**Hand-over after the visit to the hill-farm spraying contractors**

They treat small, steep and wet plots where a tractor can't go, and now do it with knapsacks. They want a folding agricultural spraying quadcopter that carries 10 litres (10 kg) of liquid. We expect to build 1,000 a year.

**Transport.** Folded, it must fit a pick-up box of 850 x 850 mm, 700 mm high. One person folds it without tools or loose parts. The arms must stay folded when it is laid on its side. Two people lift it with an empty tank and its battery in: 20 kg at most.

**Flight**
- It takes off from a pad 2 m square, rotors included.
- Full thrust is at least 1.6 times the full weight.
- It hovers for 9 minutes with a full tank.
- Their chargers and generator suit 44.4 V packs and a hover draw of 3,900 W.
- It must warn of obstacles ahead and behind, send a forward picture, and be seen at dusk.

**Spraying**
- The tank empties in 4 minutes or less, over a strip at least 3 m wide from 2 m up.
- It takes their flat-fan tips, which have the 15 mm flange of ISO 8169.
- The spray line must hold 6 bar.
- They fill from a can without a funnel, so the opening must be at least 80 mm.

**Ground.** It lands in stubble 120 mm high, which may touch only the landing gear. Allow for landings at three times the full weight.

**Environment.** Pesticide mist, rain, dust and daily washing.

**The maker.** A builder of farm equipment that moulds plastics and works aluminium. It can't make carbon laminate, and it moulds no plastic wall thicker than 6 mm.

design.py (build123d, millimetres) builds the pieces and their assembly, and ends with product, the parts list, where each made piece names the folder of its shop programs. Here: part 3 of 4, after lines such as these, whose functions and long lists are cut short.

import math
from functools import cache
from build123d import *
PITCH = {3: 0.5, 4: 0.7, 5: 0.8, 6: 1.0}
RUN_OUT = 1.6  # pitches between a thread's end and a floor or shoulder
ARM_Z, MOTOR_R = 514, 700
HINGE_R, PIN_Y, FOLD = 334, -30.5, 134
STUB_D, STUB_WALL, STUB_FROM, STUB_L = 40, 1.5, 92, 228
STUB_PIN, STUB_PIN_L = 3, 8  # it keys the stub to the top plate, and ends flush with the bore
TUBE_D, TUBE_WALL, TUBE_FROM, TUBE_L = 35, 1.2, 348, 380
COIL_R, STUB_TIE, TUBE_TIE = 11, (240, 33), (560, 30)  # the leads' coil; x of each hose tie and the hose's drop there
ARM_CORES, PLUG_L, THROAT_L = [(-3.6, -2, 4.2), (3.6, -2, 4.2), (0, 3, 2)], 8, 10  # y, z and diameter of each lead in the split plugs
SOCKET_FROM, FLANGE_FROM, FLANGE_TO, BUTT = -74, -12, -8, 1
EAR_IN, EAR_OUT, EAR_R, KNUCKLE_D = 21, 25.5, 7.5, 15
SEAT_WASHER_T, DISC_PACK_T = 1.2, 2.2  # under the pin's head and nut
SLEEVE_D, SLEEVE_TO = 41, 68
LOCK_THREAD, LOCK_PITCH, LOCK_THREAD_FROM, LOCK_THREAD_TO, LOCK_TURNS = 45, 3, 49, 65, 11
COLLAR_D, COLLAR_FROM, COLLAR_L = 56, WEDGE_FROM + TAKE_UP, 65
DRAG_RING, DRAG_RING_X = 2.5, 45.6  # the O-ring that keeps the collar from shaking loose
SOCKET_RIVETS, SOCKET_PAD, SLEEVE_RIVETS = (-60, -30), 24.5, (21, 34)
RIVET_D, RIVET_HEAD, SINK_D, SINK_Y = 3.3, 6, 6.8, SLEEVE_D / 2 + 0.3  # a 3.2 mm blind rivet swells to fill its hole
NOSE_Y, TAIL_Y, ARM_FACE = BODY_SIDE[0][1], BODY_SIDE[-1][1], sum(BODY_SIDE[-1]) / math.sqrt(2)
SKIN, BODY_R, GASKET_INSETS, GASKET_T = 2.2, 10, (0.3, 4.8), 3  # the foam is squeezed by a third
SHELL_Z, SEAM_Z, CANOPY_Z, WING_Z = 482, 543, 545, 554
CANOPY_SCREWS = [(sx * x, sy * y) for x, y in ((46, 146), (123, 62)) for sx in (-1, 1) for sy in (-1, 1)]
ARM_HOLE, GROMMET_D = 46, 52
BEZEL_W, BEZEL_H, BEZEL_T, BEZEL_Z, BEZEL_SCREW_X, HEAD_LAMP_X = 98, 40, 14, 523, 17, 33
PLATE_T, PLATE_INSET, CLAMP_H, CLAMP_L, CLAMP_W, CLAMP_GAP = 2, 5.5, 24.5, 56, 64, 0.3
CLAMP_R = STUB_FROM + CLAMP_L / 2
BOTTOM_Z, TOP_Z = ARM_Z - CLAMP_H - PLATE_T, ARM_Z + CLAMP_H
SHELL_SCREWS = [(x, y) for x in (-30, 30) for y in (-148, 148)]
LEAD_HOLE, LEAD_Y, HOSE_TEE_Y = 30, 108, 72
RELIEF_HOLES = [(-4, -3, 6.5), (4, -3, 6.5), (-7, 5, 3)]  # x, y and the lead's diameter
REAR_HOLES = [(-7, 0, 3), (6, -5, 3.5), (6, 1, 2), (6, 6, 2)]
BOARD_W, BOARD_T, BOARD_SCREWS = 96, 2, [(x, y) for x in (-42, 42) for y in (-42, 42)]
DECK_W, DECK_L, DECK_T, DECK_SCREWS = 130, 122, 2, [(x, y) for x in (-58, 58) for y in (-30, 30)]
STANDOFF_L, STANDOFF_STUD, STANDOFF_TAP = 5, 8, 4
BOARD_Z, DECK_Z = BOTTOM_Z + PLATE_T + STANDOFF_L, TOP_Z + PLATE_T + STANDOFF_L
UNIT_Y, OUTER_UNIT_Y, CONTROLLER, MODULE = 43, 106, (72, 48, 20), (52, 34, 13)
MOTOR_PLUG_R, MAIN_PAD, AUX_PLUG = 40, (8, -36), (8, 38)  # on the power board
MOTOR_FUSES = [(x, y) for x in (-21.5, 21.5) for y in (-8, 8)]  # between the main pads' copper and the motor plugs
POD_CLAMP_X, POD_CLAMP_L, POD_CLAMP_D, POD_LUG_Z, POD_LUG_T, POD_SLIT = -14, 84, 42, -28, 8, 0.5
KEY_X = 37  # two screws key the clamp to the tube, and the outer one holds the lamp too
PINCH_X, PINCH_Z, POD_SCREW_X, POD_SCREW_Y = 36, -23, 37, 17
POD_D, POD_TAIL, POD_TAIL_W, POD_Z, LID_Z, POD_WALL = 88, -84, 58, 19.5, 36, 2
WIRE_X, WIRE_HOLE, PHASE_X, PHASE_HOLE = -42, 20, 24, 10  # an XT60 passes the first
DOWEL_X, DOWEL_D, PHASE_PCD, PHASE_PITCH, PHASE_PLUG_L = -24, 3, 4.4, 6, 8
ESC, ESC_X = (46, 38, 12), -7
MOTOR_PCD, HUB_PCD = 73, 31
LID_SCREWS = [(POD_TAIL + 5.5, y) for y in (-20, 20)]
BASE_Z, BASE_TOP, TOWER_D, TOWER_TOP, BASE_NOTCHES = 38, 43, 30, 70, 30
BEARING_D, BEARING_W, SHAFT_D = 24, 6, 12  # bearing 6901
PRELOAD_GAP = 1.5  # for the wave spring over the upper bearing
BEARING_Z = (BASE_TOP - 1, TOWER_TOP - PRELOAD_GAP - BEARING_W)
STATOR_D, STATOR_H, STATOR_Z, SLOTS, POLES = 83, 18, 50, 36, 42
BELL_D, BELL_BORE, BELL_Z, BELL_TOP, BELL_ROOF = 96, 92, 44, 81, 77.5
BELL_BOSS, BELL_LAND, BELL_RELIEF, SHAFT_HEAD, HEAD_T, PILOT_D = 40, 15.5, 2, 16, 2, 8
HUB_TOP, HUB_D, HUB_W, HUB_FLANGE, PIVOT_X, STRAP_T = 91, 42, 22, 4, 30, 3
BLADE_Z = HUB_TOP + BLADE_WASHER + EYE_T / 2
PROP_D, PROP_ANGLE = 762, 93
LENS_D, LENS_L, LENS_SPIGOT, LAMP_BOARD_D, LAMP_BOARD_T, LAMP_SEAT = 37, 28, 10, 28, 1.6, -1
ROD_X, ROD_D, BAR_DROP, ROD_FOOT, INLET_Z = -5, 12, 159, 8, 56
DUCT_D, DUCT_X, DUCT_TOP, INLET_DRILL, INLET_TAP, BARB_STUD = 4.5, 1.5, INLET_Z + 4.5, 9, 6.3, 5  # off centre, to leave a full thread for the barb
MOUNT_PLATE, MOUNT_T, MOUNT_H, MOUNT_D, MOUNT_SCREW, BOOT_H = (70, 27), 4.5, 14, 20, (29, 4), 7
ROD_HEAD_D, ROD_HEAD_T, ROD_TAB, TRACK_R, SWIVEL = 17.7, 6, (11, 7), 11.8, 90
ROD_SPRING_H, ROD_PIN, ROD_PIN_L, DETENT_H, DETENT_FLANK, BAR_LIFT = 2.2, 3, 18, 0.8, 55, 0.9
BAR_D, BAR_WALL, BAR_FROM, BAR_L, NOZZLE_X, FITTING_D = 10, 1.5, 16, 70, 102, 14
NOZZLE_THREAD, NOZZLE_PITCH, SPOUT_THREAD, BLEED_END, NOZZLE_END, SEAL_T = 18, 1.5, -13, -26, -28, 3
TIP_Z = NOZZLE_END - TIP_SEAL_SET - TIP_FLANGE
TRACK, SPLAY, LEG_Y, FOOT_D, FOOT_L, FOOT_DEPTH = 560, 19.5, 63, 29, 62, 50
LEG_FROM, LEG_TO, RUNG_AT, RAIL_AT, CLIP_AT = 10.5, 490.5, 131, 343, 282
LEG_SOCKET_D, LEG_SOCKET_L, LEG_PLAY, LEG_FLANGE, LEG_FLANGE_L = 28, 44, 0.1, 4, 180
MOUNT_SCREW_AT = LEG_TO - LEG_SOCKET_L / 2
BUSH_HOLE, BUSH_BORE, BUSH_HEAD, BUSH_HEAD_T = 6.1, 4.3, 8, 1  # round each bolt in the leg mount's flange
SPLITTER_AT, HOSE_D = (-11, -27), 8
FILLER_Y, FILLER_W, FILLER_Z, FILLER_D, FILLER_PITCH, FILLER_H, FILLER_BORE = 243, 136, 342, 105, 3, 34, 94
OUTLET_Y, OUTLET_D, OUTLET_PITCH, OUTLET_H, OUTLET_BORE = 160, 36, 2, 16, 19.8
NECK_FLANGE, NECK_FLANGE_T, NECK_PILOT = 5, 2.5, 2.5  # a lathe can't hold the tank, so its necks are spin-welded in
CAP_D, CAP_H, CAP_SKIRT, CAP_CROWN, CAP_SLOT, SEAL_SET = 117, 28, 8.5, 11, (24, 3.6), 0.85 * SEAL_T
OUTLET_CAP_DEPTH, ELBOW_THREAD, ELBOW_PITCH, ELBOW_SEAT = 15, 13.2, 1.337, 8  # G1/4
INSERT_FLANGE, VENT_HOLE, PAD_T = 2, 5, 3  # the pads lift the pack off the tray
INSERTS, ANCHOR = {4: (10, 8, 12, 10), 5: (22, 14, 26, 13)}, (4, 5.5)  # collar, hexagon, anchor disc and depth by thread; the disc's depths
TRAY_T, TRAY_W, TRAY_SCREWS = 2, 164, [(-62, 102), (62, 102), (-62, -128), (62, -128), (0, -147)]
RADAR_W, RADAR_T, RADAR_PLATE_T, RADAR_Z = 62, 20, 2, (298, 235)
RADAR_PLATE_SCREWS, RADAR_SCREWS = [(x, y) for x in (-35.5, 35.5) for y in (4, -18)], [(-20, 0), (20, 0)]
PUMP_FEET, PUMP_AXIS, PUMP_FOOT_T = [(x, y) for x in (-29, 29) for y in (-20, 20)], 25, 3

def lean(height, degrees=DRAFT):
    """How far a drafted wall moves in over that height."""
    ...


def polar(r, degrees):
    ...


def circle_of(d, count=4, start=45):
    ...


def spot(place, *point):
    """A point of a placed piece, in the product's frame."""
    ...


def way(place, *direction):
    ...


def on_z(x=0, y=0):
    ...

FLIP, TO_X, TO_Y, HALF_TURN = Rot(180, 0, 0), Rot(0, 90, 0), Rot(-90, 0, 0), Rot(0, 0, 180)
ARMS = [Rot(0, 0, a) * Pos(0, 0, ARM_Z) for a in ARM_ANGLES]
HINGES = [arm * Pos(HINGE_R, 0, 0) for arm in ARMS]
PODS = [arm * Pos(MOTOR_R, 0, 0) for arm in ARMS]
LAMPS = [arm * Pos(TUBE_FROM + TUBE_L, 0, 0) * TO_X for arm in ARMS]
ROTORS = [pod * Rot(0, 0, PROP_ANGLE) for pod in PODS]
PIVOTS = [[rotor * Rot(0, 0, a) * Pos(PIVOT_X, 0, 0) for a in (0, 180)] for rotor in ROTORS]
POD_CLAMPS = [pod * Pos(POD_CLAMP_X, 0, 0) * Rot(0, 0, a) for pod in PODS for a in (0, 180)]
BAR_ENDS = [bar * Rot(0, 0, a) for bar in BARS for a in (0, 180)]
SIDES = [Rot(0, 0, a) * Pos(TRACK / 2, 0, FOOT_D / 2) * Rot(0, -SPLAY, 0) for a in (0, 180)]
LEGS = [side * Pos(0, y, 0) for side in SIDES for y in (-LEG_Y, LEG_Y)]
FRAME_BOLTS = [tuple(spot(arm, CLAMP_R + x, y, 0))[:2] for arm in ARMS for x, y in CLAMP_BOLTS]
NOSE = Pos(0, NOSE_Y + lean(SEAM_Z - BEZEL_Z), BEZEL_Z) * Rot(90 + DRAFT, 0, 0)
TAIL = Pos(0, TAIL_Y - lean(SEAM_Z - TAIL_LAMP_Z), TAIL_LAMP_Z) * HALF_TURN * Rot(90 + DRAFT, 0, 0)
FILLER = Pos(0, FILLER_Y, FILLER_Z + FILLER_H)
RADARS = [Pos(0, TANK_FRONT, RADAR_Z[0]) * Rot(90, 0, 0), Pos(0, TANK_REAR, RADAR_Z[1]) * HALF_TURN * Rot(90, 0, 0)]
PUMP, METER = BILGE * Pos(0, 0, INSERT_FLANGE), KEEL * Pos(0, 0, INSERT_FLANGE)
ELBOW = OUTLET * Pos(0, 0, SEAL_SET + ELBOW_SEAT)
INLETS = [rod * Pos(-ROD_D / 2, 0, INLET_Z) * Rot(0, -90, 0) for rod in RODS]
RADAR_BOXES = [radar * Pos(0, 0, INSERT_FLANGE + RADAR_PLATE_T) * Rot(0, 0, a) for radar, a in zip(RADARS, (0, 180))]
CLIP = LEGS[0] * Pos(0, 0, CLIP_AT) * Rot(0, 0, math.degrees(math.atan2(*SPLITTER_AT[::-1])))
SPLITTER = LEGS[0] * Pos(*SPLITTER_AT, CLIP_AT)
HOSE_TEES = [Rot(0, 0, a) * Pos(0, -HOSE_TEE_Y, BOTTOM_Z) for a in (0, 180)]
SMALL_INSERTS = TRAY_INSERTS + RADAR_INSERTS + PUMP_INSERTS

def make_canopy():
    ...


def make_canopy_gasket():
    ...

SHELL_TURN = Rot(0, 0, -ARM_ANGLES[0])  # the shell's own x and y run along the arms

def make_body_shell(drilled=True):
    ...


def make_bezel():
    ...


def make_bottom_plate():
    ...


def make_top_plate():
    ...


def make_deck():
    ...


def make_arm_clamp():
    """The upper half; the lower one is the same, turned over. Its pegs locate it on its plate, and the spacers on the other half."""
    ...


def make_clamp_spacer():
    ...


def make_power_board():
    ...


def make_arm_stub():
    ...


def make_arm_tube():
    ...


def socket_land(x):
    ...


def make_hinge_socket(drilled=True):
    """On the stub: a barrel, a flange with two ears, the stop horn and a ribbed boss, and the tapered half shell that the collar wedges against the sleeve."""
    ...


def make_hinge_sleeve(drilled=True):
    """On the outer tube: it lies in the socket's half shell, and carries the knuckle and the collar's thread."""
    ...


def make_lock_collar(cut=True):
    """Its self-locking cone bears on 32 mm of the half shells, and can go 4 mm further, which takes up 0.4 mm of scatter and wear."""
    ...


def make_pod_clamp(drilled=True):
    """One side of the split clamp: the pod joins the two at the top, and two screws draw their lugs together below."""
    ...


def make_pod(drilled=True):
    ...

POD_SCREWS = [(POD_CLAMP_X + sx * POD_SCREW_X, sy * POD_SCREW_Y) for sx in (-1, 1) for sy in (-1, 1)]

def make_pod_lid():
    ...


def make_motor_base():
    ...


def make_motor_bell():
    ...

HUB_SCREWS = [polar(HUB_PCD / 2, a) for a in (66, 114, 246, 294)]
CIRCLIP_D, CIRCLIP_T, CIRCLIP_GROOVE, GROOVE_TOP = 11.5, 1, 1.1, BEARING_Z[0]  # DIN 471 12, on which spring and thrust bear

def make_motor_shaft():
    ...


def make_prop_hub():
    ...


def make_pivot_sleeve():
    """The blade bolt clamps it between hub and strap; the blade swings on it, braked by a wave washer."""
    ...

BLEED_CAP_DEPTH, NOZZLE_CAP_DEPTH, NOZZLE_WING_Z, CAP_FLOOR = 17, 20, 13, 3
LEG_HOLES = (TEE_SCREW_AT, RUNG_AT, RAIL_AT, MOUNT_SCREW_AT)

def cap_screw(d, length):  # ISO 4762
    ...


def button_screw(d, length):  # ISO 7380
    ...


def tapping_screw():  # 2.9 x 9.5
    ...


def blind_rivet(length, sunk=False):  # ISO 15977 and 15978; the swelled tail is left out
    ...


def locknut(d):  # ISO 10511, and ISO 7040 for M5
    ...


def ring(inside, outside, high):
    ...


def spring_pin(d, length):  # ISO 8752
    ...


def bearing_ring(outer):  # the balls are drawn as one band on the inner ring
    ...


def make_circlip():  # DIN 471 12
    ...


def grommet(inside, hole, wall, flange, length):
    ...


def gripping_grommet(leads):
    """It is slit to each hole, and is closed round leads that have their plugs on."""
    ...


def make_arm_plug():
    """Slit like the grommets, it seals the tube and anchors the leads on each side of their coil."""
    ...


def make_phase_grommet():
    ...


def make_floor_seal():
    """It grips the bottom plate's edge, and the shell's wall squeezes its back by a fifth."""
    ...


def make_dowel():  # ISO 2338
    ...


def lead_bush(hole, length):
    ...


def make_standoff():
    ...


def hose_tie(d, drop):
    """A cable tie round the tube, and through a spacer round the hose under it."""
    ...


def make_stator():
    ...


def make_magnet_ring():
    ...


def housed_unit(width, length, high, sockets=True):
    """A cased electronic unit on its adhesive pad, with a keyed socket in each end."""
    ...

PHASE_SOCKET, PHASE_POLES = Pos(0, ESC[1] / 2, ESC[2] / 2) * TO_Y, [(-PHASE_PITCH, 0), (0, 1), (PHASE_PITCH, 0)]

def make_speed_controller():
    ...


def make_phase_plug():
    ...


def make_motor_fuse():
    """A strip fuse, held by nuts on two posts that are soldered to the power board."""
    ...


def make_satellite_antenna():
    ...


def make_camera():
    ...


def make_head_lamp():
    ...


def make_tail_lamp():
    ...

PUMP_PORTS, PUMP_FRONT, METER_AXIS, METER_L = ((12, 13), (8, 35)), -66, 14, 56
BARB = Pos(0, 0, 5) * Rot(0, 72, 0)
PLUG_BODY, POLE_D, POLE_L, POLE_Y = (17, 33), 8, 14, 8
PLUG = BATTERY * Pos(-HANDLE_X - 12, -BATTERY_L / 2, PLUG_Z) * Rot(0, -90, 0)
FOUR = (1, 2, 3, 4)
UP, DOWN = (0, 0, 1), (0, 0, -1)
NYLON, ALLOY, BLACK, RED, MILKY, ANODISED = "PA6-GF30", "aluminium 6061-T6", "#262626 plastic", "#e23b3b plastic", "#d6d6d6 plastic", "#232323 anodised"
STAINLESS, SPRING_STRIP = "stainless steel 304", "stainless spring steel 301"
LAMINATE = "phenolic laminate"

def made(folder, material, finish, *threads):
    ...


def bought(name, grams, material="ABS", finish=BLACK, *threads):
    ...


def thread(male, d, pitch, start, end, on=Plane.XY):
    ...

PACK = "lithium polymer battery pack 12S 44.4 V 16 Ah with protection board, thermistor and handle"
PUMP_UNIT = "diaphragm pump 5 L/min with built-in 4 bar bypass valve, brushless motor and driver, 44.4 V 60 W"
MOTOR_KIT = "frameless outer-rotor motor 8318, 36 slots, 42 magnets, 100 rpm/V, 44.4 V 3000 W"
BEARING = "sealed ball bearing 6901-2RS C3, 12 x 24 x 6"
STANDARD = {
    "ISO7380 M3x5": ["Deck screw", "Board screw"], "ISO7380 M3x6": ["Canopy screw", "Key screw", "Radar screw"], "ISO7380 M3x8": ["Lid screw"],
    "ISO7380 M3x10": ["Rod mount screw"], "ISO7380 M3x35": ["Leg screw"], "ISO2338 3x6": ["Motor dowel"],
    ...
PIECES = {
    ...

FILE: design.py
    "Rod head": made("rod_head", NYLON, BLACK),
    "Rod boot": made("rod_boot", "silicone", "black rubber"),
    "Drop rod": made("drop_rod", ALLOY, ANODISED),
    "Bar tube": made("bar_tube", ALLOY, ANODISED),
    "Spray tee": made("spray_tee", NYLON, BLACK, thread(True, NOZZLE_THREAD, NOZZLE_PITCH, BLEED_END + 1, SPOUT_THREAD)),
    "Bleed cap": made("bleed_cap", "acetal (POM)", BLACK, thread(False, NOZZLE_THREAD, NOZZLE_PITCH, BLEED_CAP_DEPTH, RUN_OUT * NOZZLE_PITCH)),
    "Bleed seal": made("bleed_seal", "rubber EPDM", "black rubber"),
    "Nozzle body": made("nozzle_body", NYLON, BLACK),
    "Nozzle cap": made("nozzle_cap", "PP", "#27468c plastic"),
    "Leg mount": made("leg_mount", NYLON, BLACK),
    "Leg mount bush": made("leg_mount_bush", ALLOY, "aluminium"),
    "Leg": made("leg", ALLOY, ANODISED),
    "Skid": made("skid", ALLOY, ANODISED),
    "Rung": made("rung", ALLOY, ANODISED),
    "Skid tee": made("skid_tee", NYLON, BLACK),
    "Rung tee": made("rung_tee", NYLON, BLACK),
    "Foot": made("foot", "rubber EPDM", "black rubber"),
    "Hose clip": made("hose_clip", "PA6", BLACK),
    "Tank saddle": made("tank_saddle", NYLON, BLACK),
    "Tank": made("tank", "HDPE", MILKY),
    "Filler neck": made("filler_neck", "HDPE", MILKY, thread(True, FILLER_D, FILLER_PITCH, -5.6, NECK_FLANGE_T + RUN_OUT * FILLER_PITCH - FILLER_H)),
    "Outlet neck": made("outlet_neck", "HDPE", MILKY, thread(True, OUTLET_D, OUTLET_PITCH, -4, NECK_FLANGE_T + RUN_OUT * OUTLET_PITCH - OUTLET_H)),
    "Filler cap": made("filler_cap", "PP", "#bdbdbd plastic", thread(False, FILLER_D, FILLER_PITCH, CAP_SKIRT - CAP_H, -RUN_OUT * FILLER_PITCH)),
    "Filler seal": made("filler_seal", "rubber EPDM", "black rubber"),
    "Outlet cap": made("outlet_cap", "PP", BLACK, thread(False, OUTLET_D, OUTLET_PITCH, -OUTLET_CAP_DEPTH, -RUN_OUT * OUTLET_PITCH),
                       thread(False, ELBOW_THREAD, ELBOW_PITCH, ELBOW_SEAT, 0)),
    "Outlet seal": made("outlet_seal", "rubber EPDM", "black rubber"),
    "Battery tray": made("battery_tray", "aluminium 5052-H32", "anodised aluminium"),
    "Radar plate": made("radar_plate", "aluminium 5052-H32", "anodised aluminium"),
    "Stator": bought(MOTOR_KIT, 330, "electrical steel M270-35A", "copper"),
    "Magnet ring": bought(MOTOR_KIT, 130, "mild steel S235", "steel"),
    "Speed controller": bought("potted sensorless speed controller 44.4 V 80 A with fused lamp output", 75, ALLOY),
    "Phase plug": bought("keyed three-pole motor plug, 3.5 mm contacts, 60 A", 6, "PA6", "#d9a520 plastic"),
    "Motor fuse": bought("strip fuse 60 A 58 V, opens within 15 s at 120 A, with two solder-on M5 posts and nuts", 12, "PA6"),
    "Flight controller": bought("flight controller with damped inertial sensors, 5 V 3 W", 87, ALLOY),
    "Power module": bought("power module 44.4 V to 12 V and 5 V, 3 A, with fuse", 44),
    "Receiver": bought("radio and video receiver 12 V 2 W", 25),
    "Bus hub": bought("CAN bus hub 12 V", 30),
    "Satellite antenna": bought("satellite receiver with compass 5 V 0.5 W", 35),
    "Camera": bought("camera module 19 x 19, 5 V 1 W", 12, "ABS", "#555555 plastic"),
    "Head lamp": bought("LED lamp module 20 mm, 12 V 1 W", 8, "PC", "white plastic"),
    "Tail lamp": bought("LED status lamp 5 V 0.5 W", 8, "PC", "#3c4442 plastic"),
    "Radar": bought("obstacle radar, CAN, 12 V 2 W", 95, "ABS", BLACK, *[thread(False, 3, PITCH[3], 0, 7, on_z(x, y)) for x, y in RADAR_SCREWS]),
    "Battery": bought(PACK, 4400, "ABS", "#777777 plastic"),
    "Battery handle": bought(PACK, 20, "PA6"),
    "Battery plug": bought("keyed two-pole anti-spark battery plug, 8 mm contacts, 110 A, 300 A peak", 35, "PA6"),
    "Battery strap": bought("hook-and-loop webbing strap 25 x 600", 20, "fabric", "black fabric"),
    "Pump": bought(PUMP_UNIT, 270, NYLON),
    "Pump rotor": bought(PUMP_UNIT, 90, STAINLESS, "steel"),
    "Flow meter": bought("turbine flow meter 5 V for 12 mm hose", 45, "acetal (POM)"),
    "Outlet elbow": bought("push-in swivel elbow G1/4 to 12 mm with strainer", 25, "acetal (POM)", BLACK,
                           thread(True, ELBOW_THREAD, ELBOW_PITCH, 0, -ELBOW_SEAT)),
    "Hose barb": bought("elbow M5 with clamp nut for 8 mm hose, thread coated with sealant", 7, STAINLESS, "stainless steel",
                        thread(True, 5, PITCH[5], 0, -BARB_STUD)),
    "Hose splitter": bought("push-in branch elbow 12 mm to 2 x 8 mm", 18, "acetal (POM)"),
    "Hose tee": bought("push-in tee 8 mm with fixing hole", 12, "acetal (POM)"),
    "Nozzle tip": bought("flat-fan spray tip 110-01 with 8 mm flats, strainer and drip valve", 3, "acetal (POM)", "#27468c plastic"),
    "Nozzle gasket": bought("nozzle cap gasket 10 x 17 x 3", 0.5, "rubber EPDM", "black rubber"),
    "Floor seal": bought("rubber edge seal for 2 mm sheet, 980 long, bonded into a ring", 12, "rubber EPDM", "black rubber"),
    "Arm plug": bought("split rubber grommet for a 37 mm bore and three leads", 7, "rubber EPDM", "black rubber"),
    "Arm grommet": bought("rubber sleeve grommet 39 x 46", 12, "rubber EPDM", "black rubber"),
    "Lead grommet": bought("split strain-relief grommet for a 30 mm hole and four leads of 2 to 3.5 mm", 10, "rubber EPDM", "black rubber"),
    "Relief grommet": bought("split strain-relief grommet for a 30 mm hole, two 6.5 mm leads and one of 3 mm", 10, "rubber EPDM", "black rubber"),
    "Pod grommet": bought("rubber push-in grommet 18 x 20", 1, "rubber EPDM", "black rubber"),
    "Phase grommet": bought("rubber push-in grommet for a 10 mm hole and three 2.6 mm leads", 1, "rubber EPDM", "black rubber"),
    "Mount insert": bought("blind mould-in insert M5 with hexagon and 26 mm anchor disc", 18, STAINLESS, "stainless steel",
                           thread(False, 5, PITCH[5], INSERT_FLANGE, 1.5 - INSERTS[5][3])),
    "Tank insert": bought("blind mould-in insert M4 with hexagon and 12 mm anchor disc", 4.5, STAINLESS, "stainless steel",
                          thread(False, 4, PITCH[4], INSERT_FLANGE, 1.5 - INSERTS[4][3])),
    "Bearing outer ring": bought(BEARING, 8, "bearing steel 100Cr6", "steel"),
    "Bearing inner ring": bought(BEARING, 3, "bearing steel 100Cr6", "steel"),
    "Preload spring": bought("wave spring 12.2 x 15.5, free height 3, 30 N at 1.5", 0.2, SPRING_STRIP, "stainless steel"),
    "Circlip": {**bought("circlip DIN 471 12 x 1", 0.5, "spring steel", "blackened steel"), "flexible": True},
    "Standoff": bought("hexagon spacer M3 x 5, male and female", 1.1, STAINLESS, "stainless steel", thread(True, 3, PITCH[3], 0, -STANDOFF_STUD),
                       thread(False, 3, PITCH[3], STANDOFF_L, STANDOFF_L - STANDOFF_TAP)),
    "Socket rivet": bought("blind rivet ISO 15977 3.2 x 10", 0.3, "aluminium 5052-H32", "aluminium"),
    "Sleeve rivet": bought("countersunk blind rivet ISO 15978 3.2 x 8", 0.2, "aluminium 5052-H32", "aluminium"),
    "Hinge washer": bought("fibre friction washer 5.3 x 15 x 1", 0.2, LAMINATE),
    "Spring seat": bought("large washer ISO 7093 5.3 x 15 x 1.2", 1.5, STAINLESS, "stainless steel"),
    "Hinge spring": bought("three nested disc springs 5.2 x 15 x 0.7, free height 2.5, 2.4 kN at 2.2", 2.6, SPRING_STRIP, "blackened steel"),
    "Blade spring": {"bought": "DIN137 M10", "finish": "stainless steel"},
    "Rod pin": bought("slotted spring pin ISO 8752 3 x 18", 0.6, SPRING_STRIP, "steel"),
    "Stub pin": bought("slotted spring pin ISO 8752 3 x 8", 0.3, SPRING_STRIP, "steel"),
    "Rod spring": bought("nested wave spring 13 x 17.5, 5 turns of 0.25 strip, free height 3.1, 48 N at 2.2", 1.1, SPRING_STRIP, "stainless steel"),
    "Collar O-ring": {"bought": "ORING 41x2.5"},
    "Stub tie": bought("cable tie 3.6 x 200 with spacer", 1, "PA6"),
    "Tube tie": bought("cable tie 3.6 x 180 with spacer", 1, "PA6"),
    "Vent valve": bought("duckbill valve for a 5 mm hole", 0.2, "silicone", "#bdbdbd rubber"),
    "Battery pad": bought("self-adhesive rubber strip 10 x 200 x 3", 7, "rubber EPDM", "black rubber"),
    "Canopy washer": {"bought": "NYLON M3", "finish": BLACK},
    "Blade washer": bought("nylon thrust washer 10.2 x 20 x 1", 0.3, "PA6"),
    **{name: {"bought": size, "finish": "stainless steel"} for size, names in STANDARD.items() for name in names},
}


def named(piece, *numbers):
    return [f"{piece}-{n}" for n in numbers]


def lot(piece, count, which=1):
    """The copies of one lot: lot("Screw", 4, 2) is Screw-5 to Screw-8."""
    return named(piece, *range(count * (which - 1) + 1, count * which + 1))


def blades(i):
    return lot("Reverse blade" if i % 2 else "Blade", 2, (i + 1) // 2)


def bodies():
    arm = {"Hinge sleeve": 1, "Hinge washer": 2, "Collar O-ring": 1, "Sleeve rivet": 2, "Arm plug": 1, "Arm tube": 1, "Pod clamp": 2, "Pinch screw": 2,
           "Pod": 1, "Pod screw": 4, "Speed controller": 1, "Phase plug": 1, "Pod lid": 1, "Lid screw": 2, "Motor base": 1, "Motor dowel": 1,
           "Phase grommet": 1, "Motor screw": 4, "Stator": 1, "Bearing outer ring": 2, "Lamp lens": 1, "Lamp board": 1, "Rod mount": 1,
           "Rod mount screw": 2, "Rod boot": 1, "Rod spring": 1, "Pod grommet": 1, "Key screw": 2, "Tube tie": 1}
    bar = {"Drop rod": 1, "Rod head": 1, "Rod pin": 1, "Hose barb": 1, "Spray tee": 1, "Bleed seal": 1, "Bleed cap": 1, "Bar tube": 2, "Nozzle body": 2,
           "Nozzle gasket": 2, "Nozzle tip": 2, "Nozzle cap": 2}
    rotor = {"Motor shaft": 1, "Bearing inner ring": 2, "Preload spring": 1, "Circlip": 1, "Motor bell": 1, "Magnet ring": 1, "Propeller hub": 1,
             "Hub screw": 4, "Pivot sleeve": 2, "Blade washer": 4, "Blade spring": 2, "Propeller strap": 1, "Blade bolt": 2}
    found = {"frame": ["Bottom plate-1"], "pump rotor": ["Pump rotor-1"]}
    for i in FOUR:
        for body, counts in (("arm", arm), ("collar", {"Lock collar": 1}), ("rotor", rotor), ("bar", bar)):
            found[f"{body} {i}"] = [copy for piece, count in counts.items() for copy in lot(piece, count, i)]
        found.update({f"blade {i}{k}": [blade] for k, blade in zip("ab", blades(i))})
    return found

def joins():
    found = [["Camera-1", "Bezel-1", "glue"], ["Hose clip-1", "Leg-1", "clamp"], ["Hose splitter-1", "Hose clip-1", "snap"],
             ["Relief grommet-1", "Bottom plate-1", "snap"], ["Lead grommet-1", "Bottom plate-1", "snap"],
             ["Filler seal-1", "Filler cap-1", "snap"], ["Outlet seal-1", "Outlet cap-1", "press"],
             ["Battery handle-1", "Battery-1", "glue"],
             ["Battery plug-1", "Battery-1", "press"]]  # sprung contacts, which a hand pulls apart
    found += [["Battery strap-1", other, "tie"] for other in ("Battery-1", "Battery tray-1")]  # drawn tight by its buckle and hooks
    taped = {"Deck-1": ["Flight controller-1", "Power module-1", "Receiver-1"], "Top plate-1": ["Bus hub-1", "Satellite antenna-1"],
             "Body shell-1": ["Tail lamp-1", "Canopy gasket-1"], "Battery tray-1": lot("Battery pad", 2)}
    found += [[copy, base, "glue"] for base, copies in taped.items() for copy in copies]  # adhesive tape, which peels off for service
    found += [[f"{neck} neck-1", "Tank-1", "weld"] for neck in ("Filler", "Outlet")]
    found += [[fuse, "Power board-1", "glue"] for fuse in lot("Motor fuse", 4)]  # soldered by their posts
    # HDPE doesn't bond to the tank's inserts: the wall is moulded round their hexagons and anchor discs, and shuts them in
    for i in FOUR:
        found += [[f"{a}-{i}", f"{b}-{i}", how] for a, b, how in (
            ("Hinge socket", "Arm stub", "glue"), ("Hinge sleeve", "Arm tube", "glue"), ("Stub tie", "Arm stub", "tie"), ("Tube tie", "Arm tube", "tie"),
            ("Speed controller", "Pod", "glue"),  # by a heat-conducting pad: the pod is its heat sink
            ("Stator", "Motor base", "glue"), ("Magnet ring", "Motor bell", "glue"), ("Motor shaft", "Motor bell", "press"),
            ("Lamp board", "Lamp lens", "glue"), ("Pod grommet", "Pod", "press"), ("Phase grommet", "Motor base", "press"),
            ("Rod pin", "Drop rod", "press"), ("Rod boot", "Rod mount", "press"), ("Spray tee", "Drop rod", "glue"),
            ("Motor dowel", "Motor base", "press"), ("Phase plug", "Speed controller", "press"), ("Arm plug", "Hinge sleeve", "press"),
            ("Bleed seal", "Bleed cap", "press"))]
        for rivets, tube_copy in ((lot("Socket rivet", 4, i), f"Arm stub-{i}"), (lot("Sleeve rivet", 2, i), f"Arm tube-{i}")):
            found += [[rivet, tube_copy, "crimp"] for rivet in rivets]  # the mandrel swells each rivet in and behind its hole
        found += [[f"Foot-{i}", f"Skid-{(i + 1) // 2}", "press"], [f"Arm plug-{i + 4}", f"Arm stub-{i}", "press"]]
        found += [[f"Stub pin-{i}", other, "press"] for other in ("Top plate-1", f"Arm stub-{i}")]
        for k in (2 * i - 1, 2 * i):
            found += [[f"Bearing outer ring-{k}", f"Motor base-{i}", "press"], [f"Hinge washer-{k}", f"Hinge sleeve-{i}", "glue"],
                      [f"Pod clamp-{k}", f"Arm tube-{i}", "clamp"], [f"Nozzle cap-{k}", f"Nozzle body-{k}", "snap"],
                      [f"Bar tube-{k}", f"Spray tee-{i}", "glue"], [f"Nozzle body-{k}", f"Bar tube-{k}", "glue"]]
    return found


BLADE_SWING = (-142, 149.5)  # until an edge meets the other blade's root
BARS_LIFTED, BARS_PARKED = ({f"bar {i}.{move}": value for i in (2, 4)} for move, value in (("slide", BAR_LIFT), ("turn", SWIVEL)))
BLADES_PARKED = {f"blade {i}{k}": angle for i in FOUR for k, angle in (("a", 180 - PROP_ANGLE), ("b", -PROP_ANGLE))}


def joints():
    found = [{"name": "pump", "type": "hinge", "on": "frame", "moves": "pump rotor", "at": spot(PUMP, 0, 0, PUMP_AXIS), "axis": [0, 1, 0]}]
    for i, hinge, pod, pivots in zip(FOUR, HINGES, PODS, PIVOTS):
        found += [
            {"name": f"fold {i}", "type": "hinge", "on": "frame", "moves": f"arm {i}", "at": spot(hinge, 0, PIN_Y, 0), "axis": DOWN, "range": [0, FOLD],
             "after": {f"collar {i}": 360 * LOCK_TURNS, **{name: value for name, value in (BARS_PARKED | BLADES_PARKED).items() if str(i) in name}},
             "holds_by": [f"Hinge washer-{2 * i}", f"Hinge socket-{i}"]},  # the disc springs give 7 N m of friction; the arm's weight asks 5.7 at most
            {"name": f"collar {i}", "type": "screw", "on": f"arm {i}", "moves": f"collar {i}", "at": hinge.position, "axis": way(hinge, 1, 0, 0),
             "pitch": LOCK_PITCH,
             "range": [0, 360 * LOCK_TURNS], "comes_out": True},  # it is off its thread after four turns and then slides
            {"name": f"bar {i}", "type": "turn-slide", "on": f"arm {i}", "moves": f"bar {i}", "at": spot(pod, ROD_X, 0, POD_LUG_Z - MOUNT_T), "axis": UP,
             "range": {"turn": [-SWIVEL, SWIVEL], "slide": [0, BAR_LIFT]}, "after": {f"bar {i}.slide": BAR_LIFT},
             "holds_by": [f"Rod mount-{i}", f"Rod head-{i}"]},
            {"name": f"rotor {i}", "type": "hinge", "on": f"arm {i}", "moves": f"rotor {i}", "at": spot(pod, 0, 0, STATOR_Z), "axis": UP}]
        found += [{"name": f"blade {i}{k}", "type": "hinge", "on": f"rotor {i}", "moves": f"blade {i}{k}", "at": spot(pivot, 0, 0, BLADE_Z), "axis": UP,
                   "range": sorted(a * (-1) ** i for a in BLADE_SWING), "holds_by": [washer, blade]}
                  for k, pivot, blade, washer in zip("ab", pivots, blades(i), lot("Blade washer", 4, i)[1::2])]
    return found


def show():
    def spraying(turns):
        return {"move": {"pump": 360 * turns, **{f"rotor {i}": 360 * turns * (-1) ** i for i in FOUR}}, "seconds": 2.2, "steady": True}

    def back(move):
        return dict.fromkeys(move, 0)
    parked, unlocked, folded = BLADES_PARKED | BARS_PARKED, {f"collar {i}": 360 * LOCK_TURNS for i in FOUR}, {f"fold {i}": FOLD for i in FOUR}
    lift, drop = (BARS_LIFTED, 0.1), (back(BARS_LIFTED), 0.1)
    steps = [lift, (parked, 0.5), drop, (unlocked, 0.4), (folded, 1.1), (back(folded), 1.1), (back(unlocked), 0.4), lift, (back(parked), 0.5), drop]
    return [spraying(4), *[{"move": move, "seconds": time} for move, time in steps], spraying(8)]


SHEATH = "black rubber"
ON_BOARD, ON_DECK, ON_PLATE = BOARD_Z + BOARD_T, DECK_Z + DECK_T + MODULE[2] / 2, TOP_Z + PLATE_T + MODULE[2] / 2  # heights of pads and sockets
CONTROLLER_PORT, MODULE_PORT = CONTROLLER[0] / 2 - 2, MODULE[0] / 2 - 2


def run(*points, on=Location(), body="frame"):
    return [(body, spot(on, *p)) for p in points]


def cable(d, finish, points):
    """A lead or hose through those points; at each it heads between its neighbours."""
    places = [p for _, p in points]
    legs = [(b - a).normalized() for a, b in zip(places, places[1:])]
    headings = [(a + b).normalized() for a, b in zip(legs[:1] + legs, legs + legs[-1:])]
    return {"d": d, "finish": finish, "through": [[body, [round(v, 1) for v in p], [round(v, 3) for v in h]] for (body, p), h in zip(points, headings)]}


def gripped(k, rear=False):
    """Where a lead enters and leaves its hole in a strain-relief grommet."""
    x, y, _ = (REAR_HOLES if rear else RELIEF_HOLES)[k]
    return [(x, y + (LEAD_Y if rear else -LEAD_Y), BOTTOM_Z + z) for z in (-3, 11)]


def arm_leads(i):
    """The speed controller's leads are fed down the arm, plugs first. The phase leads get their plug on the bench, and reach it with the lid off."""
    arm, pod, lamp, outer = ARMS[i - 1], PODS[i - 1], LAMPS[i - 1], f"arm {i}"
    esc_in, esc_out, esc_z = ESC_X - ESC[0] / 2, ESC_X + ESC[0] / 2, POD_Z + POD_WALL + 7

    def along(y, z, start):
        """Gripped in both plugs, with a coil between them, whose silicone covers are cured in that shape: it gives 108 mm, and has to pull back the 71 that the fold draws."""
        coil = [(CLAMP_R + 12 * k, *polar(COIL_R, start + 90 * k)) for k in range(13)]
        return (run((STUB_FROM - 4, y, z), (STUB_FROM + PLUG_L + 2, y, z), *coil, (HINGE_R - 52, y, z), (HINGE_R - 10, y, z), on=arm)
                + run((HINGE_R + BUTT, y, z), (470, y, z), (560, y, z - 3), on=arm, body=outer))

    def rise(y, bends, height):
        """Through the pod's floor, with x from its hole, to the speed controller."""
        return run(*[(WIRE_X + x, y, z) for x, z in bends], (esc_in, y, esc_z + height), on=pod, body=outer)

    braid = run((HINGE_R - 52, 0, -1), (HINGE_R - 10, 0, -1), on=arm) + run((HINGE_R + BUTT, 0, -1), on=arm, body=outer)  # guards them in the fold
    found = [cable(13, "black fabric", braid)]
    for (y, low, d), start, colour in zip(ARM_CORES, (200, -20), ("red rubber", SHEATH)):
        from_board = run(*[(MOTOR_PLUG_R + x, y, z) for x, z in ((0, ON_BOARD - ARM_Z), (3, -7), (10, 1), (22, 5))], on=arm)
        found.append(cable(d, colour, from_board + along(y, low, start) + rise(0.6 * y, [(-26, -9), (-13, -5), (-5, 4), (-2.5, 13), (0, 21), (4.5, 26.5)], 2)))
    sx, sy = (math.copysign(1, v) for v in tuple(pod.position)[:2])
    signal = [(CONTROLLER_PORT, 8, ON_DECK), (40, 9.5, ON_DECK - 1), (44, 14, ON_DECK - 5), (45, 19, DECK_Z - 2), (45, 30, ARM_Z + 12)]
    found.append(cable(2, "white rubber", run(*[(sx * x, sy * y, z) for x, y, z in signal]) + along(*ARM_CORES[2][:2], 90)
                       + rise(0, [(-22, -2), (-6, 8), (-4, 18), (-0.5, 27)], 4)))
    for k, (x, y) in zip((-1, 0, 1), circle_of(PHASE_PCD, 3, 0)):
        pole, back, z = ESC_X + k * PHASE_PITCH, ESC[1] / 2 + PHASE_PLUG_L, esc_z + 1.5 - 2.7 * k
        phase = [(pole, back, esc_z - 1), (pole + 4, back + 6, z), (esc_out - 4, back + 4, z), (esc_out + 2, 20, z), (PHASE_X + x - 2, y + 7, z),
                 (PHASE_X + x, y, LID_Z), (PHASE_X + x, y, BASE_TOP + 1), (PHASE_X + 4.5, 2 * y, STATOR_Z)]
        found.append(cable(2.6, SHEATH, run(*phase, on=pod, body=outer)))
    from_lamp = run((0, 0, LAMP_SEAT - LAMP_BOARD_T), (0, 0, -25), on=lamp, body=outer)
    return found + [cable(1.8, "red rubber", from_lamp + rise(0, [(14, 4), (3, 14), (3, 21)], -2))]


def battery_leads():
    found = []
    for s in (-1, 1):
        x = RELIEF_HOLES[s > 0][0]
        loop = run((0, -POLE_Y * s, 22), (3, -POLE_Y * s, 32), (11, -7 * s, 41), (23, -5 * s, 44), (35, -4 * s, 41), (43, -4 * s, 32), on=PLUG)
        under_body = run((-88, -118 - x, 457), (x - 34, -113 - x, 458 - x), (x - 15, -111 - x / 2, 463 - x), (x - 3, -111, 474 - x / 4), *gripped(s > 0))
        to_board = run((x, -103, 513), (x, -86, ARM_Z + 7), (s * MAIN_PAD[0], -56, ARM_Z + 4), (s * MAIN_PAD[0], MAIN_PAD[1], ON_BOARD))
        found.append(cable(6.5, SHEATH, loop + under_body + to_board))
    return found


def radar_leads():
    gland = (0, RADAR_W / 2 + 6, RADAR_T / 2)
    front = run(gland, (-4, 45, 9), (-16, 52, 4), on=RADAR_BOXES[0]) + run(
        (-70, -158, 356), (-118, -134, 358), (-131, -115, 364), (-118, -92, 430), (-95, -92, 462), (-25, -102, 466), (-11, -103, 473), *gripped(2),
        (-10, -98, 510), (-24, -78, 520), (-34, -70, TOP_Z), (-40, -85, ON_PLATE + 2), (-35, -98, ON_PLATE), (-MODULE_PORT, 3 - OUTER_UNIT_Y, ON_PLATE))
    rear = run(gland, (-3, 43, 10), (-10, 49, 9), (-22, 51, 8), on=RADAR_BOXES[1]) + run(
        (-72, 190, 198), (-130, 130, 258), (-160, 92, 305), (-148, 88, 352), (-114, 88, 440), (-92, 92, 462), (-25, 104, 466), (-11, 107, 473), *gripped(0, True),
        (-8, 101, 512), (-14, 70, 524), (-20, -48, 528), (-27, -70, TOP_Z + 2), (-44, -88, ON_PLATE + 7), (-39, -105, ON_PLATE + 2),
        (-MODULE_PORT, -5 - OUTER_UNIT_Y, ON_PLATE))
    return [cable(3, SHEATH, points) for points in (front, rear)]


def pump_leads():
    """The pump's supply and signal, and the flow meter's lead."""
    shared = [(152, 112, 276), (162, 40, 292), (152, 8, 332), (112, 14, 440), (80, 50, 459), (25, LEAD_Y - 12, 465), (9, LEAD_Y - 4, 473)]
    to_controller = [(42, 30, 532), (42, 20, DECK_Z), (43, 12, ON_DECK - 1), (40, 6, ON_DECK + 3), (CONTROLLER_PORT, 4, ON_DECK + 5)]
    return [cable(d, SHEATH, start + run(*shared, on=Pos(0, dy, 0)) + run(*gripped(k, True), (6, 98 + dy, 511), *finish))
            for k, d, dy, start, finish in (
        (1, 3.5, 0, run((-12, 50, PUMP_AXIS), (-16, 60, PUMP_AXIS - 1), (-25, 66, 22), (-36, 64, 18), (-46, 53, 15), on=PUMP),
         [(8, 80, 517), (AUX_PLUG[0], 52, 516), (*AUX_PLUG, ON_BOARD)]),
        (2, 2, 4, run((-8, 50, PUMP_AXIS + 8), (-11, 62, PUMP_AXIS + 6), (-22, 70, 26), (-38, 68, 20), on=PUMP), [(20, 80, 520), *to_controller]),
        (3, 2, 7, run((-11, 11, 10), (-20, 18, 10), on=METER) + run((70, 120, 194), (96, 160, 212), (132, 152, 246)),
         [(-10, 84, 520), *[(-x, y, z) for x, y, z in to_controller]]))]


def body_leads():
    side, end, deck, plate = CONTROLLER_PORT, MODULE_PORT, ON_DECK, ON_PLATE
    supply = run((-AUX_PLUG[0], AUX_PLUG[1], ON_BOARD), (-AUX_PLUG[0], 42, 512), (-27, 69, TOP_Z), (-35, 66, deck - 3), (-38, 56, deck + 1), (-33, 47, deck),
                 (-end, UNIT_Y, deck))
    links = [
        run((end, UNIT_Y, deck), (38, UNIT_Y - 2, deck), (51, 20, deck + 3), (45, 5, deck), (side, 1, deck)),  # power module
        run((end, 4 - UNIT_Y, deck), (38, 5 - UNIT_Y, deck), (51, -20, deck + 3), (45, -6, deck), (side, -2, deck)),  # receiver
        run((end, 6 - OUTER_UNIT_Y, plate), (40, -95, plate + 2), (55, -45, deck + 4), (50, -9, deck + 1), (side, -5, deck)),  # bus hub
        run((-22, OUTER_UNIT_Y, plate - 2), (-38, 98, plate), (-54, 40, deck + 4), (-48, 3, deck + 1), (-side, 0, deck)),  # satellite antenna
        run((0, 0, -5), (0, 0, -14), on=TAIL) + run((-30, 60, 531), (-42, 10, 532), (-44, 0, DECK_Z), (-40, -2.5, deck - 2), (-side, -3, deck)),
        run((0, 0, 0), (0, 0, -12), on=NOSE)
        + run((-10, -90, 528), (-18, -68, TOP_Z + 4), (-31, -60, deck - 2), (-34, -53, deck), (-31, -46, deck), (-end, -UNIT_Y, deck))]
    for s in (-1, 1):
        to_hub = run((18 + 2 * s, -90, 528), (26 + 2 * s, -70, TOP_Z), (44 + s, -86, plate + 5), (40, -105 - 2 * s, plate),
                     (end, -2 - 2 * s - OUTER_UNIT_Y, plate))
        links.append(run((s * HEAD_LAMP_X, 0, 0), (s * HEAD_LAMP_X, 0, -12), on=NOSE) + to_hub)
    return [cable(3, "red rubber", supply)] + [cable(2, SHEATH, points) for points in links]


def leads():
    return [lead for i in FOUR for lead in arm_leads(i)] + battery_leads() + radar_leads() + pump_leads() + body_leads()


def hoses():
    clear = "#dfe8e4 plastic"
    inlet, outlet = (run((x, PUMP_FRONT - out, z), (x, PUMP_FRONT + 10, z), on=PUMP) for (x, z), out in zip(PUMP_PORTS, (8, 2)))
    meter_in, meter_out = (run((0, s * (METER_L / 2 + 2), METER_AXIS), (0, s * 18, METER_AXIS), on=METER) for s in (1, -1))
    found = [
        cable(12, clear, run((0, 14, 16), (0, 24, 16), on=ELBOW) + run((0, 119, 160), (0, 88, 185)) + meter_in),
        cable(12, clear, meter_out[::-1] + run((5, -11, 192), (23, -33, 193), (54, -42, 197), (84, -32, 207), (101, -10, 219)) + inlet),
        cable(12, SHEATH, outlet[::-1] + run((118, -6, 210), (108, -40, 214), (114, -68, 228), (134, -85, 243))
              + run((-26, 0, -15), (-10, 0, -15), on=SPLITTER))]
    for y, tee, bends in ((-6, HOSE_TEES[0], [(126, -97, 420), (88, -74, 462), (61, -27, 464), (45, -9, 465), (24, -6, 469), (6, -18, 473)]),
                          (6, HOSE_TEES[1], [(122, -85, 412), (84, -58, 450), (30, -22, 450), (4, 14, 467)])):
        found.append(cable(HOSE_D, clear, run((0, y, 12), (0, y, 60), on=SPLITTER) + run(*bends) + run((0, 36, -13), (0, 20, -13), on=tee)))
    for i, arm, rod_inlet in zip(FOUR, ARMS, INLETS):  # each slides in its ties: the bow under the body gives 18 mm, and a turned bar draws 14
        tee, s = HOSE_TEES[i < 3], (-1) ** i
        bow = [(x, -s * y, -40) for x, y in ((76, 20), (92, 21), (112, 36), (138, 47), (168, 33))]
        found.append(cable(HOSE_D, clear, run((s * 12, 9, -13), (s * 26, 9, -13), on=tee)
                           + run(*bow, (204, -s * 5, -35), (STUB_TIE[0], 0, -STUB_TIE[1]), (HINGE_R - 60, 0, -33), on=arm)
                           + run((HINGE_R + 90, 0, -34), (TUBE_TIE[0], 0, -TUBE_TIE[1]), (635, 0, -38), on=arm, body=f"arm {i}")
                           + run((0, 0, 26), (0, 0, 14), on=rod_inlet * BARB, body=f"bar {i}")))
    return found


def tether():
    """It keeps the filler cap, and its eye lies round the neck, 2 mm under the cap's skirt. The swivel on the cap is not drawn"""
    r, z, place = FILLER_D / 2 + 0.2, NECK_FLANGE_T + 2 - FILLER_H, FILLER * Rot(0, 0, 10)
    strap = [(0, y, h) for y, h in ((14, 11), (40, 14), (66, 4), (71, -18), (64, z), (r, z))]
    eye = [(*polar(r, 90 + 30 * k), z) for k in range(13)]
    return [cable(4, "#8a8a8a plastic", run(*points, on=place)) for points in (strap, eye)]


def put(copies, direction=None, travel=40, **more):
    step = {"put": [copies] if isinstance(copies, str) else copies, **more}
    return step if direction is None else {**step, "from": list(direction), "travel": travel}


def group(name, steps, direction, travel, **more):
    return [{"group": name, "steps": steps}, put(f"@{name}", direction, travel, **more)]


def body_order():
    nose, standoffs, nuts = way(NOSE, *UP), lot("Standoff", 16), lot("Standoff nut", 16)
    bezel = [put("Bezel-1"), put(["Camera-1", *lot("Head lamp", 2)], -nose)]
    steps = [put("Bottom plate-1"), put(standoffs[:4], UP), put(nuts[:4], DOWN), put(["Lead grommet-1", "Relief grommet-1"], UP), put(lot("Hose tee", 2), DOWN),
             put(lot("Hose tee screw", 2), DOWN), put(lot("Hose tee nut", 2), UP), put("Floor seal-1", in_place="wound"),
             put("Body shell-1", DOWN, 100), put(lot("Shell screw", 4), DOWN), put(lot("Shell nut", 4), UP, 70),
             *group("bezel", bezel, nose, 30), put(lot("Bezel screw", 2), -nose, 15), put("Tail lamp-1", way(TAIL, *UP)),
             *[put(f"Arm grommet-{i}", way(arm, 1, 0, 0)) for i, arm in zip(FOUR, ARMS)],
             *group("power board", [put("Power board-1"), put(lot("Motor fuse", 4), UP)], UP, 70), put(lot("Board screw", 4), UP), put(lot("Arm clamp", 8)[::2], UP, 70), put(lot("Clamp spacer", 16), UP, 70),
             *[put(f"Arm stub-{i}", way(arm, 1, 0, 0), 90) for i, arm in zip(FOUR, ARMS)], put(lot("Arm clamp", 8)[1::2], UP),
             *group("top plate", [put("Top plate-1"), put(standoffs[4:], UP), put(nuts[4:], DOWN)], UP, 30), put(lot("Stub pin", 4), UP),
             put(lot("Leg mount", 2), DOWN), put(lot("Leg mount bush", 8), DOWN, 60),
             put(lot("Clamp bolt", 8) + lot("Leg mount bolt", 8), DOWN, 80), put(lot("Clamp nut", 16), UP, 15)]
    for i, arm in zip(FOUR, ARMS):
        rivets = lot("Socket rivet", 4, i)
        steps += [put(f"Hinge socket-{i}", way(arm, 1, 0, 0), 70), put(rivets[:2], UP), put(rivets[2:], DOWN)]
    return steps


def gear_order(n):
    out, aft, up = (way(SIDES[n - 1], *d) for d in ((1, 0, 0), (0, 1, 0), UP))
    steps = [put(f"Skid-{n}"), put(f"Skid tee-{2 * n - 1}", -aft, 200), put(f"Skid tee-{2 * n}", aft, 200), put(f"Foot-{2 * n - 1}", aft, 60),
             put(f"Foot-{2 * n}", -aft, 60),
             put(lot("Leg", 2, n), up)]
    for k in (2 * n - 1, 2 * n):
        steps += group(f"rung {k}", [put(f"Rung-{k}"), put(f"Rung tee-{2 * k - 1}", -aft), put(f"Rung tee-{2 * k}", aft)], up, 400)
        if k == 1:
            steps.append(put("Hose clip-1", up, 240))
    steps += [put(lot("Gear screw", 8, n), out), put(lot("Gear nut", 8, n), -out), put(lot("Rung bolt", 2, n), out), put(lot("Rung nut", 2, n), -out)]
    return [*group(f"gear {n}", steps, -up, 60), put(lot("Leg screw", 2, n), out), put(lot("Leg nut", 2, n), -out, 12)]


def tank_order():
    steps = [put(lot("Mount insert", 4) + lot("Tank insert", len(SMALL_INSERTS))), put("Tank-1"), put("Filler neck-1", UP), put("Outlet neck-1", DOWN)]
    steps += [*group("outlet cap", [put("Outlet cap-1"), put("Outlet seal-1", UP)], DOWN, 40), put("Outlet elbow-1", DOWN),
              *group("filler cap", [put("Filler cap-1"), put("Vent valve-1", DOWN, 45), put("Filler seal-1", DOWN)], UP, 40),
              put("Battery tray-1", UP), put(lot("Battery pad", 2), UP), put(lot("Tray washer", len(TRAY_SCREWS)), UP),
              put(lot("Tray screw", len(TRAY_SCREWS)), UP), put(["Pump-1", "Pump rotor-1"], way(PUMP, *UP)),
              put(lot("Pump washer", 4), way(PUMP, *UP), 60), put(lot("Pump screw", 4), way(PUMP, *UP), 60),
              put("Flow meter-1", way(METER, *UP)), put(named("Pump washer", 5, 6), way(METER, *UP)), put(named("Pump screw", 5, 6), way(METER, *UP))]
    for n, radar in enumerate(RADARS, 1):
        out = way(radar, *UP)
        steps += [*group(f"radar {n}", [put(f"Radar plate-{n}"), put(f"Radar-{n}", out), put(lot("Radar screw", 2, n), -out)], out, 130),
                  put(lot("Radar plate screw", 4, n), out)]
    sides = [(n, way(side, 1, 0, 0)) for n, side in enumerate(SIDES, 1)]
    return [*[put(lot("Tank saddle", 2, n), -out) for n, out in sides], *group("tank", steps, DOWN, 360),
            *[put(lot("Tank bolt", 2, n), out, 50) for n, out in sides]]


def arm_order(i):
    out, left, across = way(ARMS[i - 1], 1, 0, 0), way(ARMS[i - 1], 0, 1, 0), Vector(1, 0, 0)
    a, b, washers = 2 * i - 1, 2 * i, lot("Blade washer", 4, i)
    rotor = [put(f"Motor bell-{i}"), put(f"Motor shaft-{i}", UP, 50), put(f"Magnet ring-{i}", DOWN), put(f"Preload spring-{i}", DOWN)]
    motor = [put(f"Motor base-{i}"), put([f"Bearing outer ring-{a}", f"Bearing inner ring-{a}"], DOWN),
             put([f"Bearing outer ring-{b}", f"Bearing inner ring-{b}"], UP),
             put(f"Phase grommet-{i}", UP), put(f"Stator-{i}", UP), *group(f"rotor {i}", rotor, UP, 50), put(f"Circlip-{i}", DOWN, 10),
             put(f"Motor dowel-{i}", DOWN), put(f"Pod lid-{i}", DOWN)]
    nozzles = [put(f"Spray tee-{i}"), put(f"Bar tube-{a}", across), put(f"Bar tube-{b}", -across), put(f"Nozzle body-{a}", across),
               put(f"Nozzle body-{b}", -across), *group(f"bleed cap {i}", [put(f"Bleed cap-{i}"), put(f"Bleed seal-{i}", UP)], DOWN, 30)]
    for k in (a, b):
        nozzles += group(f"nozzle cap {k}", [put(f"Nozzle cap-{k}"), put(f"Nozzle tip-{k}", UP), put(f"Nozzle gasket-{k}", UP)], DOWN, 30,
                         turn={"at": list(spot(BAR_ENDS[k - 1], NOZZLE_X, 0, TIP_Z)), "axis": UP, "angle": -90})
    bar = [put(f"Drop rod-{i}"), put(f"Rod head-{i}", UP), put(f"Rod pin-{i}", -out), put(f"Rod mount-{i}", DOWN, 130), put(f"Rod spring-{i}", UP),
           put(f"Rod boot-{i}", DOWN, 130), put(f"Hose barb-{i}", -out), *group(f"nozzles {i}", nozzles, DOWN, 20)]
    arm = [put(f"Arm tube-{i}"), put(f"Hinge sleeve-{i}", -out, 60), put(lot("Sleeve rivet", 2, i), left), put(f"Collar O-ring-{i}", out, 400),
           put(f"Hinge washer-{a}", DOWN), put(f"Hinge washer-{b}", UP), put(f"Lock collar-{i}", out, 400),
           put(f"Pod clamp-{a}", left), put(f"Pod clamp-{b}", -left), put(f"Pod-{i}", UP), put(lot("Pod screw", 4, i), UP), put(f"Pinch screw-{a}", left),
           put(f"Pinch screw-{b}", -left),
           *group(f"lamp {i}", [put(f"Lamp lens-{i}"), put(f"Lamp board-{i}", -out)], out, 20), put(f"Key screw-{a}", left), put(f"Key screw-{b}", -left),
           put(f"Pod grommet-{i}", UP), put(f"Speed controller-{i}", UP), put(f"Arm plug-{i}", -out), put(f"Phase plug-{i}", path=[list(left * 7), [0, 0, 20]]),
           *group(f"motor {i}", motor, UP, 20), put(lot("Lid screw", 2, i), UP), put(lot("Motor screw", 4, i), DOWN), *group(f"spray bar {i}", bar, DOWN, 20),
           put(lot("Rod mount screw", 2, i), DOWN, 12)]
    return [*group(f"arm {i}", arm, out, 60), put(f"Spring seat-{a}", UP), put(f"Hinge spring-{a}", UP), put(f"Hinge pin-{i}", UP, 70),
            put(f"Spring seat-{b}", DOWN), put(f"Hinge spring-{b}", DOWN), put(f"Hinge nut-{i}", DOWN, 15),
            put(f"Arm plug-{i + 4}", path=[list(-out * 22), list(-out * 24 + Vector(0, 0, 4)), [0, 0, 60]]),
            put(f"Propeller hub-{i}", UP), put(lot("Hub screw", 4, i), UP), put(lot("Pivot sleeve", 2, i), UP), put(washers[::2], UP), put(blades(i), UP),
            put(washers[1::2], UP), put(lot("Blade spring", 2, i), UP), put(f"Propeller strap-{i}", UP), put(lot("Blade bolt", 2, i), UP)]


def order():
    return [*body_order(), *gear_order(1), *gear_order(2), *tank_order(), *[step for i in FOUR for step in arm_order(i)],
            put("Clip screw-1", way(CLIP, 0, 1, 0), 20), put("Clip nut-1", way(CLIP, 0, -1, 0), 10), put("Hose splitter-1", way(CLIP, 1, 0, 0), 16),
            put("Deck-1", UP), put(lot("Deck screw", 4), UP), put(["Flight controller-1", "Power module-1", "Receiver-1", "Bus hub-1",
                                                                   "Satellite antenna-1"], UP),
            put("Canopy gasket-1", UP, 60), put("Canopy-1", UP, 60), put(lot("Canopy washer", 8), UP), put(lot("Canopy screw", 8), UP),
            put(["Battery-1", "Battery handle-1"], path=[[0, 0, 9], [0, -300, 0]]), put("Battery strap-1", in_place="threaded"),
            put(lot("Stub tie", 4) + lot("Tube tie", 4), in_place="tied"),
            put("Battery plug-1", (-1, 0, 0), 15)]


if __name__ == "__main__":
    def copies(piece, places, shift=Location()):
        return [place * shift * piece for place in places]

    def each(places, shifts):
        return [place * shift for place in places for shift in shifts]

    def at(points, z):
        return [Pos(p[0], p[1], z) for p in points]

    leg_bolts = [p for p in FRAME_BOLTS if abs(p[0]) > abs(p[1]) - 1]
    plain_bolts = [p for p in FRAME_BOLTS if p not in leg_bolts]
    rung_tees = [side * Pos(0, 0, z) * Rot(0, 0, a) * Pos(0, -LEG_Y, 0) for side in SIDES for z in (RUNG_AT, RAIL_AT) for a in (0, 180)]
    gear_screws = each(LEGS, [Pos(0, 0, z) * TO_X for z in (0, *LEG_HOLES[:-1])])
    leg_screws = each(LEGS, [Pos(0, 0, MOUNT_SCREW_AT) * TO_X])
    pins, pivots = each(HINGES, [Pos(0, PIN_Y, 0)]), sum(PIVOTS, [])
    pin_ends, pin_head = each(pins, [Pos(0, 0, EAR_OUT), FLIP * Pos(0, 0, EAR_OUT)]), Pos(0, 0, SEAT_WASHER_T + DISC_PACK_T)
    controllers = each(PODS, [Pos(ESC_X, 0, POD_Z + POD_WALL)])
    radar_plates = each(RADARS, [Pos(0, 0, INSERT_FLANGE)])
    deck_top, plate_top = DECK_Z + DECK_T, TOP_Z + PLATE_T
    standoffs = at(BOARD_SCREWS, BOTTOM_Z + PLATE_T) + at(DECK_SCREWS + CANOPY_SCREWS, plate_top)
    assembly = Compound(children=[
        Pos(0, 0, BOTTOM_Z) * make_bottom_plate(),  # Bottom plate-1
        Pos(0, 0, BOTTOM_Z) * make_floor_seal(),  # Floor seal-1
        Pos(0, 0, TOP_Z) * make_top_plate(),  # Top plate-1
        Pos(0, 0, DECK_Z) * make_deck(),  # Deck-1
        SHELL_TURN.inverse() * make_body_shell(),  # Body shell-1
        Pos(0, 0, SEAM_Z) * make_canopy_gasket(),  # Canopy gasket-1
        Pos() * make_canopy(),  # Canopy-1
        NOSE * make_bezel(),  # Bezel-1
        NOSE * make_camera(),  # Camera-1
        *copies(make_head_lamp(), [NOSE * Pos(s * HEAD_LAMP_X, 0, 0) for s in (-1, 1)]),  # Head lamp
        *copies(tapping_screw(), [NOSE * Pos(s * BEZEL_SCREW_X, 0, -SKIN) for s in (-1, 1)], FLIP),  # Bezel screw
        TAIL * make_tail_lamp(),  # Tail lamp-1
        *copies(make_standoff(), standoffs),  # Standoff
        *copies(locknut(3), standoffs, Pos(0, 0, -PLATE_T) * FLIP),  # Standoff nut
        *copies(ring(3.2, 7, 0.5), at(CANOPY_SCREWS, DECK_Z + SKIN)),  # Canopy washer
        *copies(button_screw(3, 6), at(CANOPY_SCREWS, DECK_Z + SKIN + 0.5)),  # Canopy screw
        *copies(button_screw(3, 5), at(DECK_SCREWS, deck_top)),  # Deck screw
        *copies(button_screw(3, 5), at(BOARD_SCREWS, BOARD_Z + BOARD_T)),  # Board screw
        *copies(button_screw(3, 16), at(SHELL_SCREWS, SHELL_Z), FLIP),  # Shell screw
        *copies(locknut(3), at(SHELL_SCREWS, BOTTOM_Z + PLATE_T)),  # Shell nut
        Pos(0, 0, BOARD_Z) * make_power_board(),  # Power board-1
        *copies(make_motor_fuse(), at(MOTOR_FUSES, BOARD_Z + BOARD_T)),  # Motor fuse
        Pos(0, 0, deck_top) * housed_unit(*CONTROLLER),  # Flight controller-1
        Pos(0, UNIT_Y, deck_top) * housed_unit(*MODULE),  # Power module-1
        Pos(0, -UNIT_Y, deck_top) * housed_unit(*MODULE),  # Receiver-1
        Pos(0, -OUTER_UNIT_Y, plate_top) * housed_unit(*MODULE),  # Bus hub-1
        Pos(0, OUTER_UNIT_Y, plate_top) * make_satellite_antenna(),  # Satellite antenna-1
        Pos(0, -LEAD_Y, BOTTOM_Z + PLATE_T) * gripping_grommet(RELIEF_HOLES),  # Relief grommet-1
        Pos(0, LEAD_Y, BOTTOM_Z + PLATE_T) * gripping_grommet(REAR_HOLES),  # Lead grommet-1
        *copies(grommet(STUB_D - 1, ARM_HOLE, SKIN + 0.4, GROMMET_D, 11), ARMS, Pos(ARM_FACE - lean(SEAM_Z - ARM_Z) + 0.2, 0, 0) * TO_X),  # Arm grommet
        *copies(make_arm_clamp(), each(ARMS, [Pos(CLAMP_R, 0, 0) * FLIP, Pos(CLAMP_R, 0, 0)])),  # Arm clamp
        *copies(make_clamp_spacer(), at(FRAME_BOLTS, BOTTOM_Z + PLATE_T)),  # Clamp spacer
        *copies(cap_screw(4, 60), at(plain_bolts, BOTTOM_Z), FLIP),  # Clamp bolt
        *copies(cap_screw(4, 65), at(leg_bolts, BOTTOM_Z - LEG_FLANGE - BUSH_HEAD_T), FLIP),  # Leg mount bolt
        *copies(locknut(4), at(FRAME_BOLTS, plate_top)),  # Clamp nut
        *copies(spring_pin(STUB_PIN, STUB_PIN_L), at(circle_of(2 * CLAMP_R), plate_top), FLIP),  # Stub pin
        *copies(make_arm_plug(), each(HINGES, [Pos(BUTT + THROAT_L - PLUG_L, 0, 0)]) + each(ARMS, [Pos(STUB_FROM, 0, 0)])),  # Arm plug
        *copies(make_arm_stub(), ARMS, Pos(STUB_FROM, 0, 0)),  # Arm stub
        *copies(make_hinge_socket(), HINGES),  # Hinge socket
        *copies(blind_rivet(8.5), each(HINGES, [Rot(a, 0, 0) * Pos(x, 0, socket_land(x)) for a in (0, 180) for x in SOCKET_RIVETS])),  # Socket rivet
        *copies(ring(5.3, KNUCKLE_D, SEAT_WASHER_T), pin_ends),  # Spring seat
        *copies(ring(5.2, KNUCKLE_D, DISC_PACK_T), pin_ends, Pos(0, 0, SEAT_WASHER_T)),  # Hinge spring
        *copies(cap_screw(5, 65), pin_ends[::2], pin_head),  # Hinge pin
        *copies(locknut(5), pin_ends[1::2], pin_head),  # Hinge nut
        *copies(ring(5.3, KNUCKLE_D, 1), each(pins, [Pos(0, 0, -EAR_IN), Pos(0, 0, EAR_IN - 1)])),  # Hinge washer
        *copies(make_hinge_sleeve(), HINGES),  # Hinge sleeve
        *copies(blind_rivet(7, sunk=True), each(HINGES, [Pos(x, SINK_Y - (SINK_D - RIVET_HEAD) / 2, 0) * TO_Y for x in SLEEVE_RIVETS])),  # Sleeve rivet
        *copies(make_lock_collar(), HINGES, Pos(COLLAR_FROM, 0, 0) * TO_X),  # Lock collar
        *copies(Torus((SLEEVE_D + DRAG_RING) / 2, DRAG_RING / 2), HINGES, Pos(DRAG_RING_X, 0, 0) * TO_X),  # Collar O-ring
        *copies(make_arm_tube(), ARMS, Pos(TUBE_FROM, 0, 0)),  # Arm tube
        *copies(hose_tie(STUB_D, STUB_TIE[1]), ARMS, Pos(STUB_TIE[0], 0, 0)),  # Stub tie
        *copies(hose_tie(TUBE_D, TUBE_TIE[1]), ARMS, Pos(TUBE_TIE[0], 0, 0)),  # Tube tie
        *copies(make_pod_clamp(), POD_CLAMPS),  # Pod clamp

        *copies(cap_screw(4, 16), POD_CLAMPS, Pos(PINCH_X, POD_LUG_T, PINCH_Z) * TO_Y),  # Pinch screw
        *copies(make_pod(), PODS),  # Pod
        *copies(cap_screw(4, 8), each(PODS, at(POD_SCREWS, POD_Z + POD_WALL))),  # Pod screw
        *copies(make_speed_controller(), controllers),  # Speed controller
        *copies(make_phase_plug(), controllers, PHASE_SOCKET),  # Phase plug
        *copies(make_pod_lid(), PODS, Pos(0, 0, LID_Z)),  # Pod lid
        *copies(button_screw(3, 8), each(PODS, at(LID_SCREWS, BASE_Z))),  # Lid screw
        *copies(make_motor_base(), PODS),  # Motor base
        *copies(make_dowel(), PODS, Pos(DOWEL_X, 0, LID_Z)),  # Motor dowel
        *copies(cap_screw(4, 25), each(PODS, at(circle_of(MOTOR_PCD), POD_Z)), FLIP),  # Motor screw
        *copies(make_phase_grommet(), PODS, Pos(PHASE_X, 0, BASE_TOP)),  # Phase grommet
        *copies(lead_bush(WIRE_HOLE, 6.5), PODS, Pos(WIRE_X, 0, POD_Z + POD_WALL)),  # Pod grommet
        *copies(button_screw(3, 6), POD_CLAMPS, Pos(KEY_X, POD_CLAMP_D / 2, 0) * TO_Y),  # Key screw
        *copies(make_stator(), PODS),  # Stator
        *copies(bearing_ring(outer=True), each(PODS, [Pos(0, 0, z) for z in BEARING_Z])),  # Bearing outer ring
        *copies(bearing_ring(outer=False), each(PODS, [Pos(0, 0, z) for z in BEARING_Z])),  # Bearing inner ring
        *copies(make_motor_shaft(), ROTORS),  # Motor shaft
        *copies(ring(SHAFT_D + 0.2, BELL_LAND, PRELOAD_GAP), ROTORS, Pos(0, 0, TOWER_TOP - PRELOAD_GAP)),  # Preload spring
        *copies(make_circlip(), ROTORS, Pos(0, 0, GROOVE_TOP - CIRCLIP_T)),  # Circlip
        *copies(make_motor_bell(), ROTORS),  # Motor bell
        *copies(make_magnet_ring(), ROTORS),  # Magnet ring
        *copies(make_prop_hub(), ROTORS, Pos(0, 0, BELL_TOP)),  # Propeller hub
        *copies(cap_screw(3, 10), each(ROTORS, at(HUB_SCREWS, BELL_TOP + HUB_FLANGE))),  # Hub screw
        *copies(make_pivot_sleeve(), pivots, Pos(0, 0, HUB_TOP)),  # Pivot sleeve
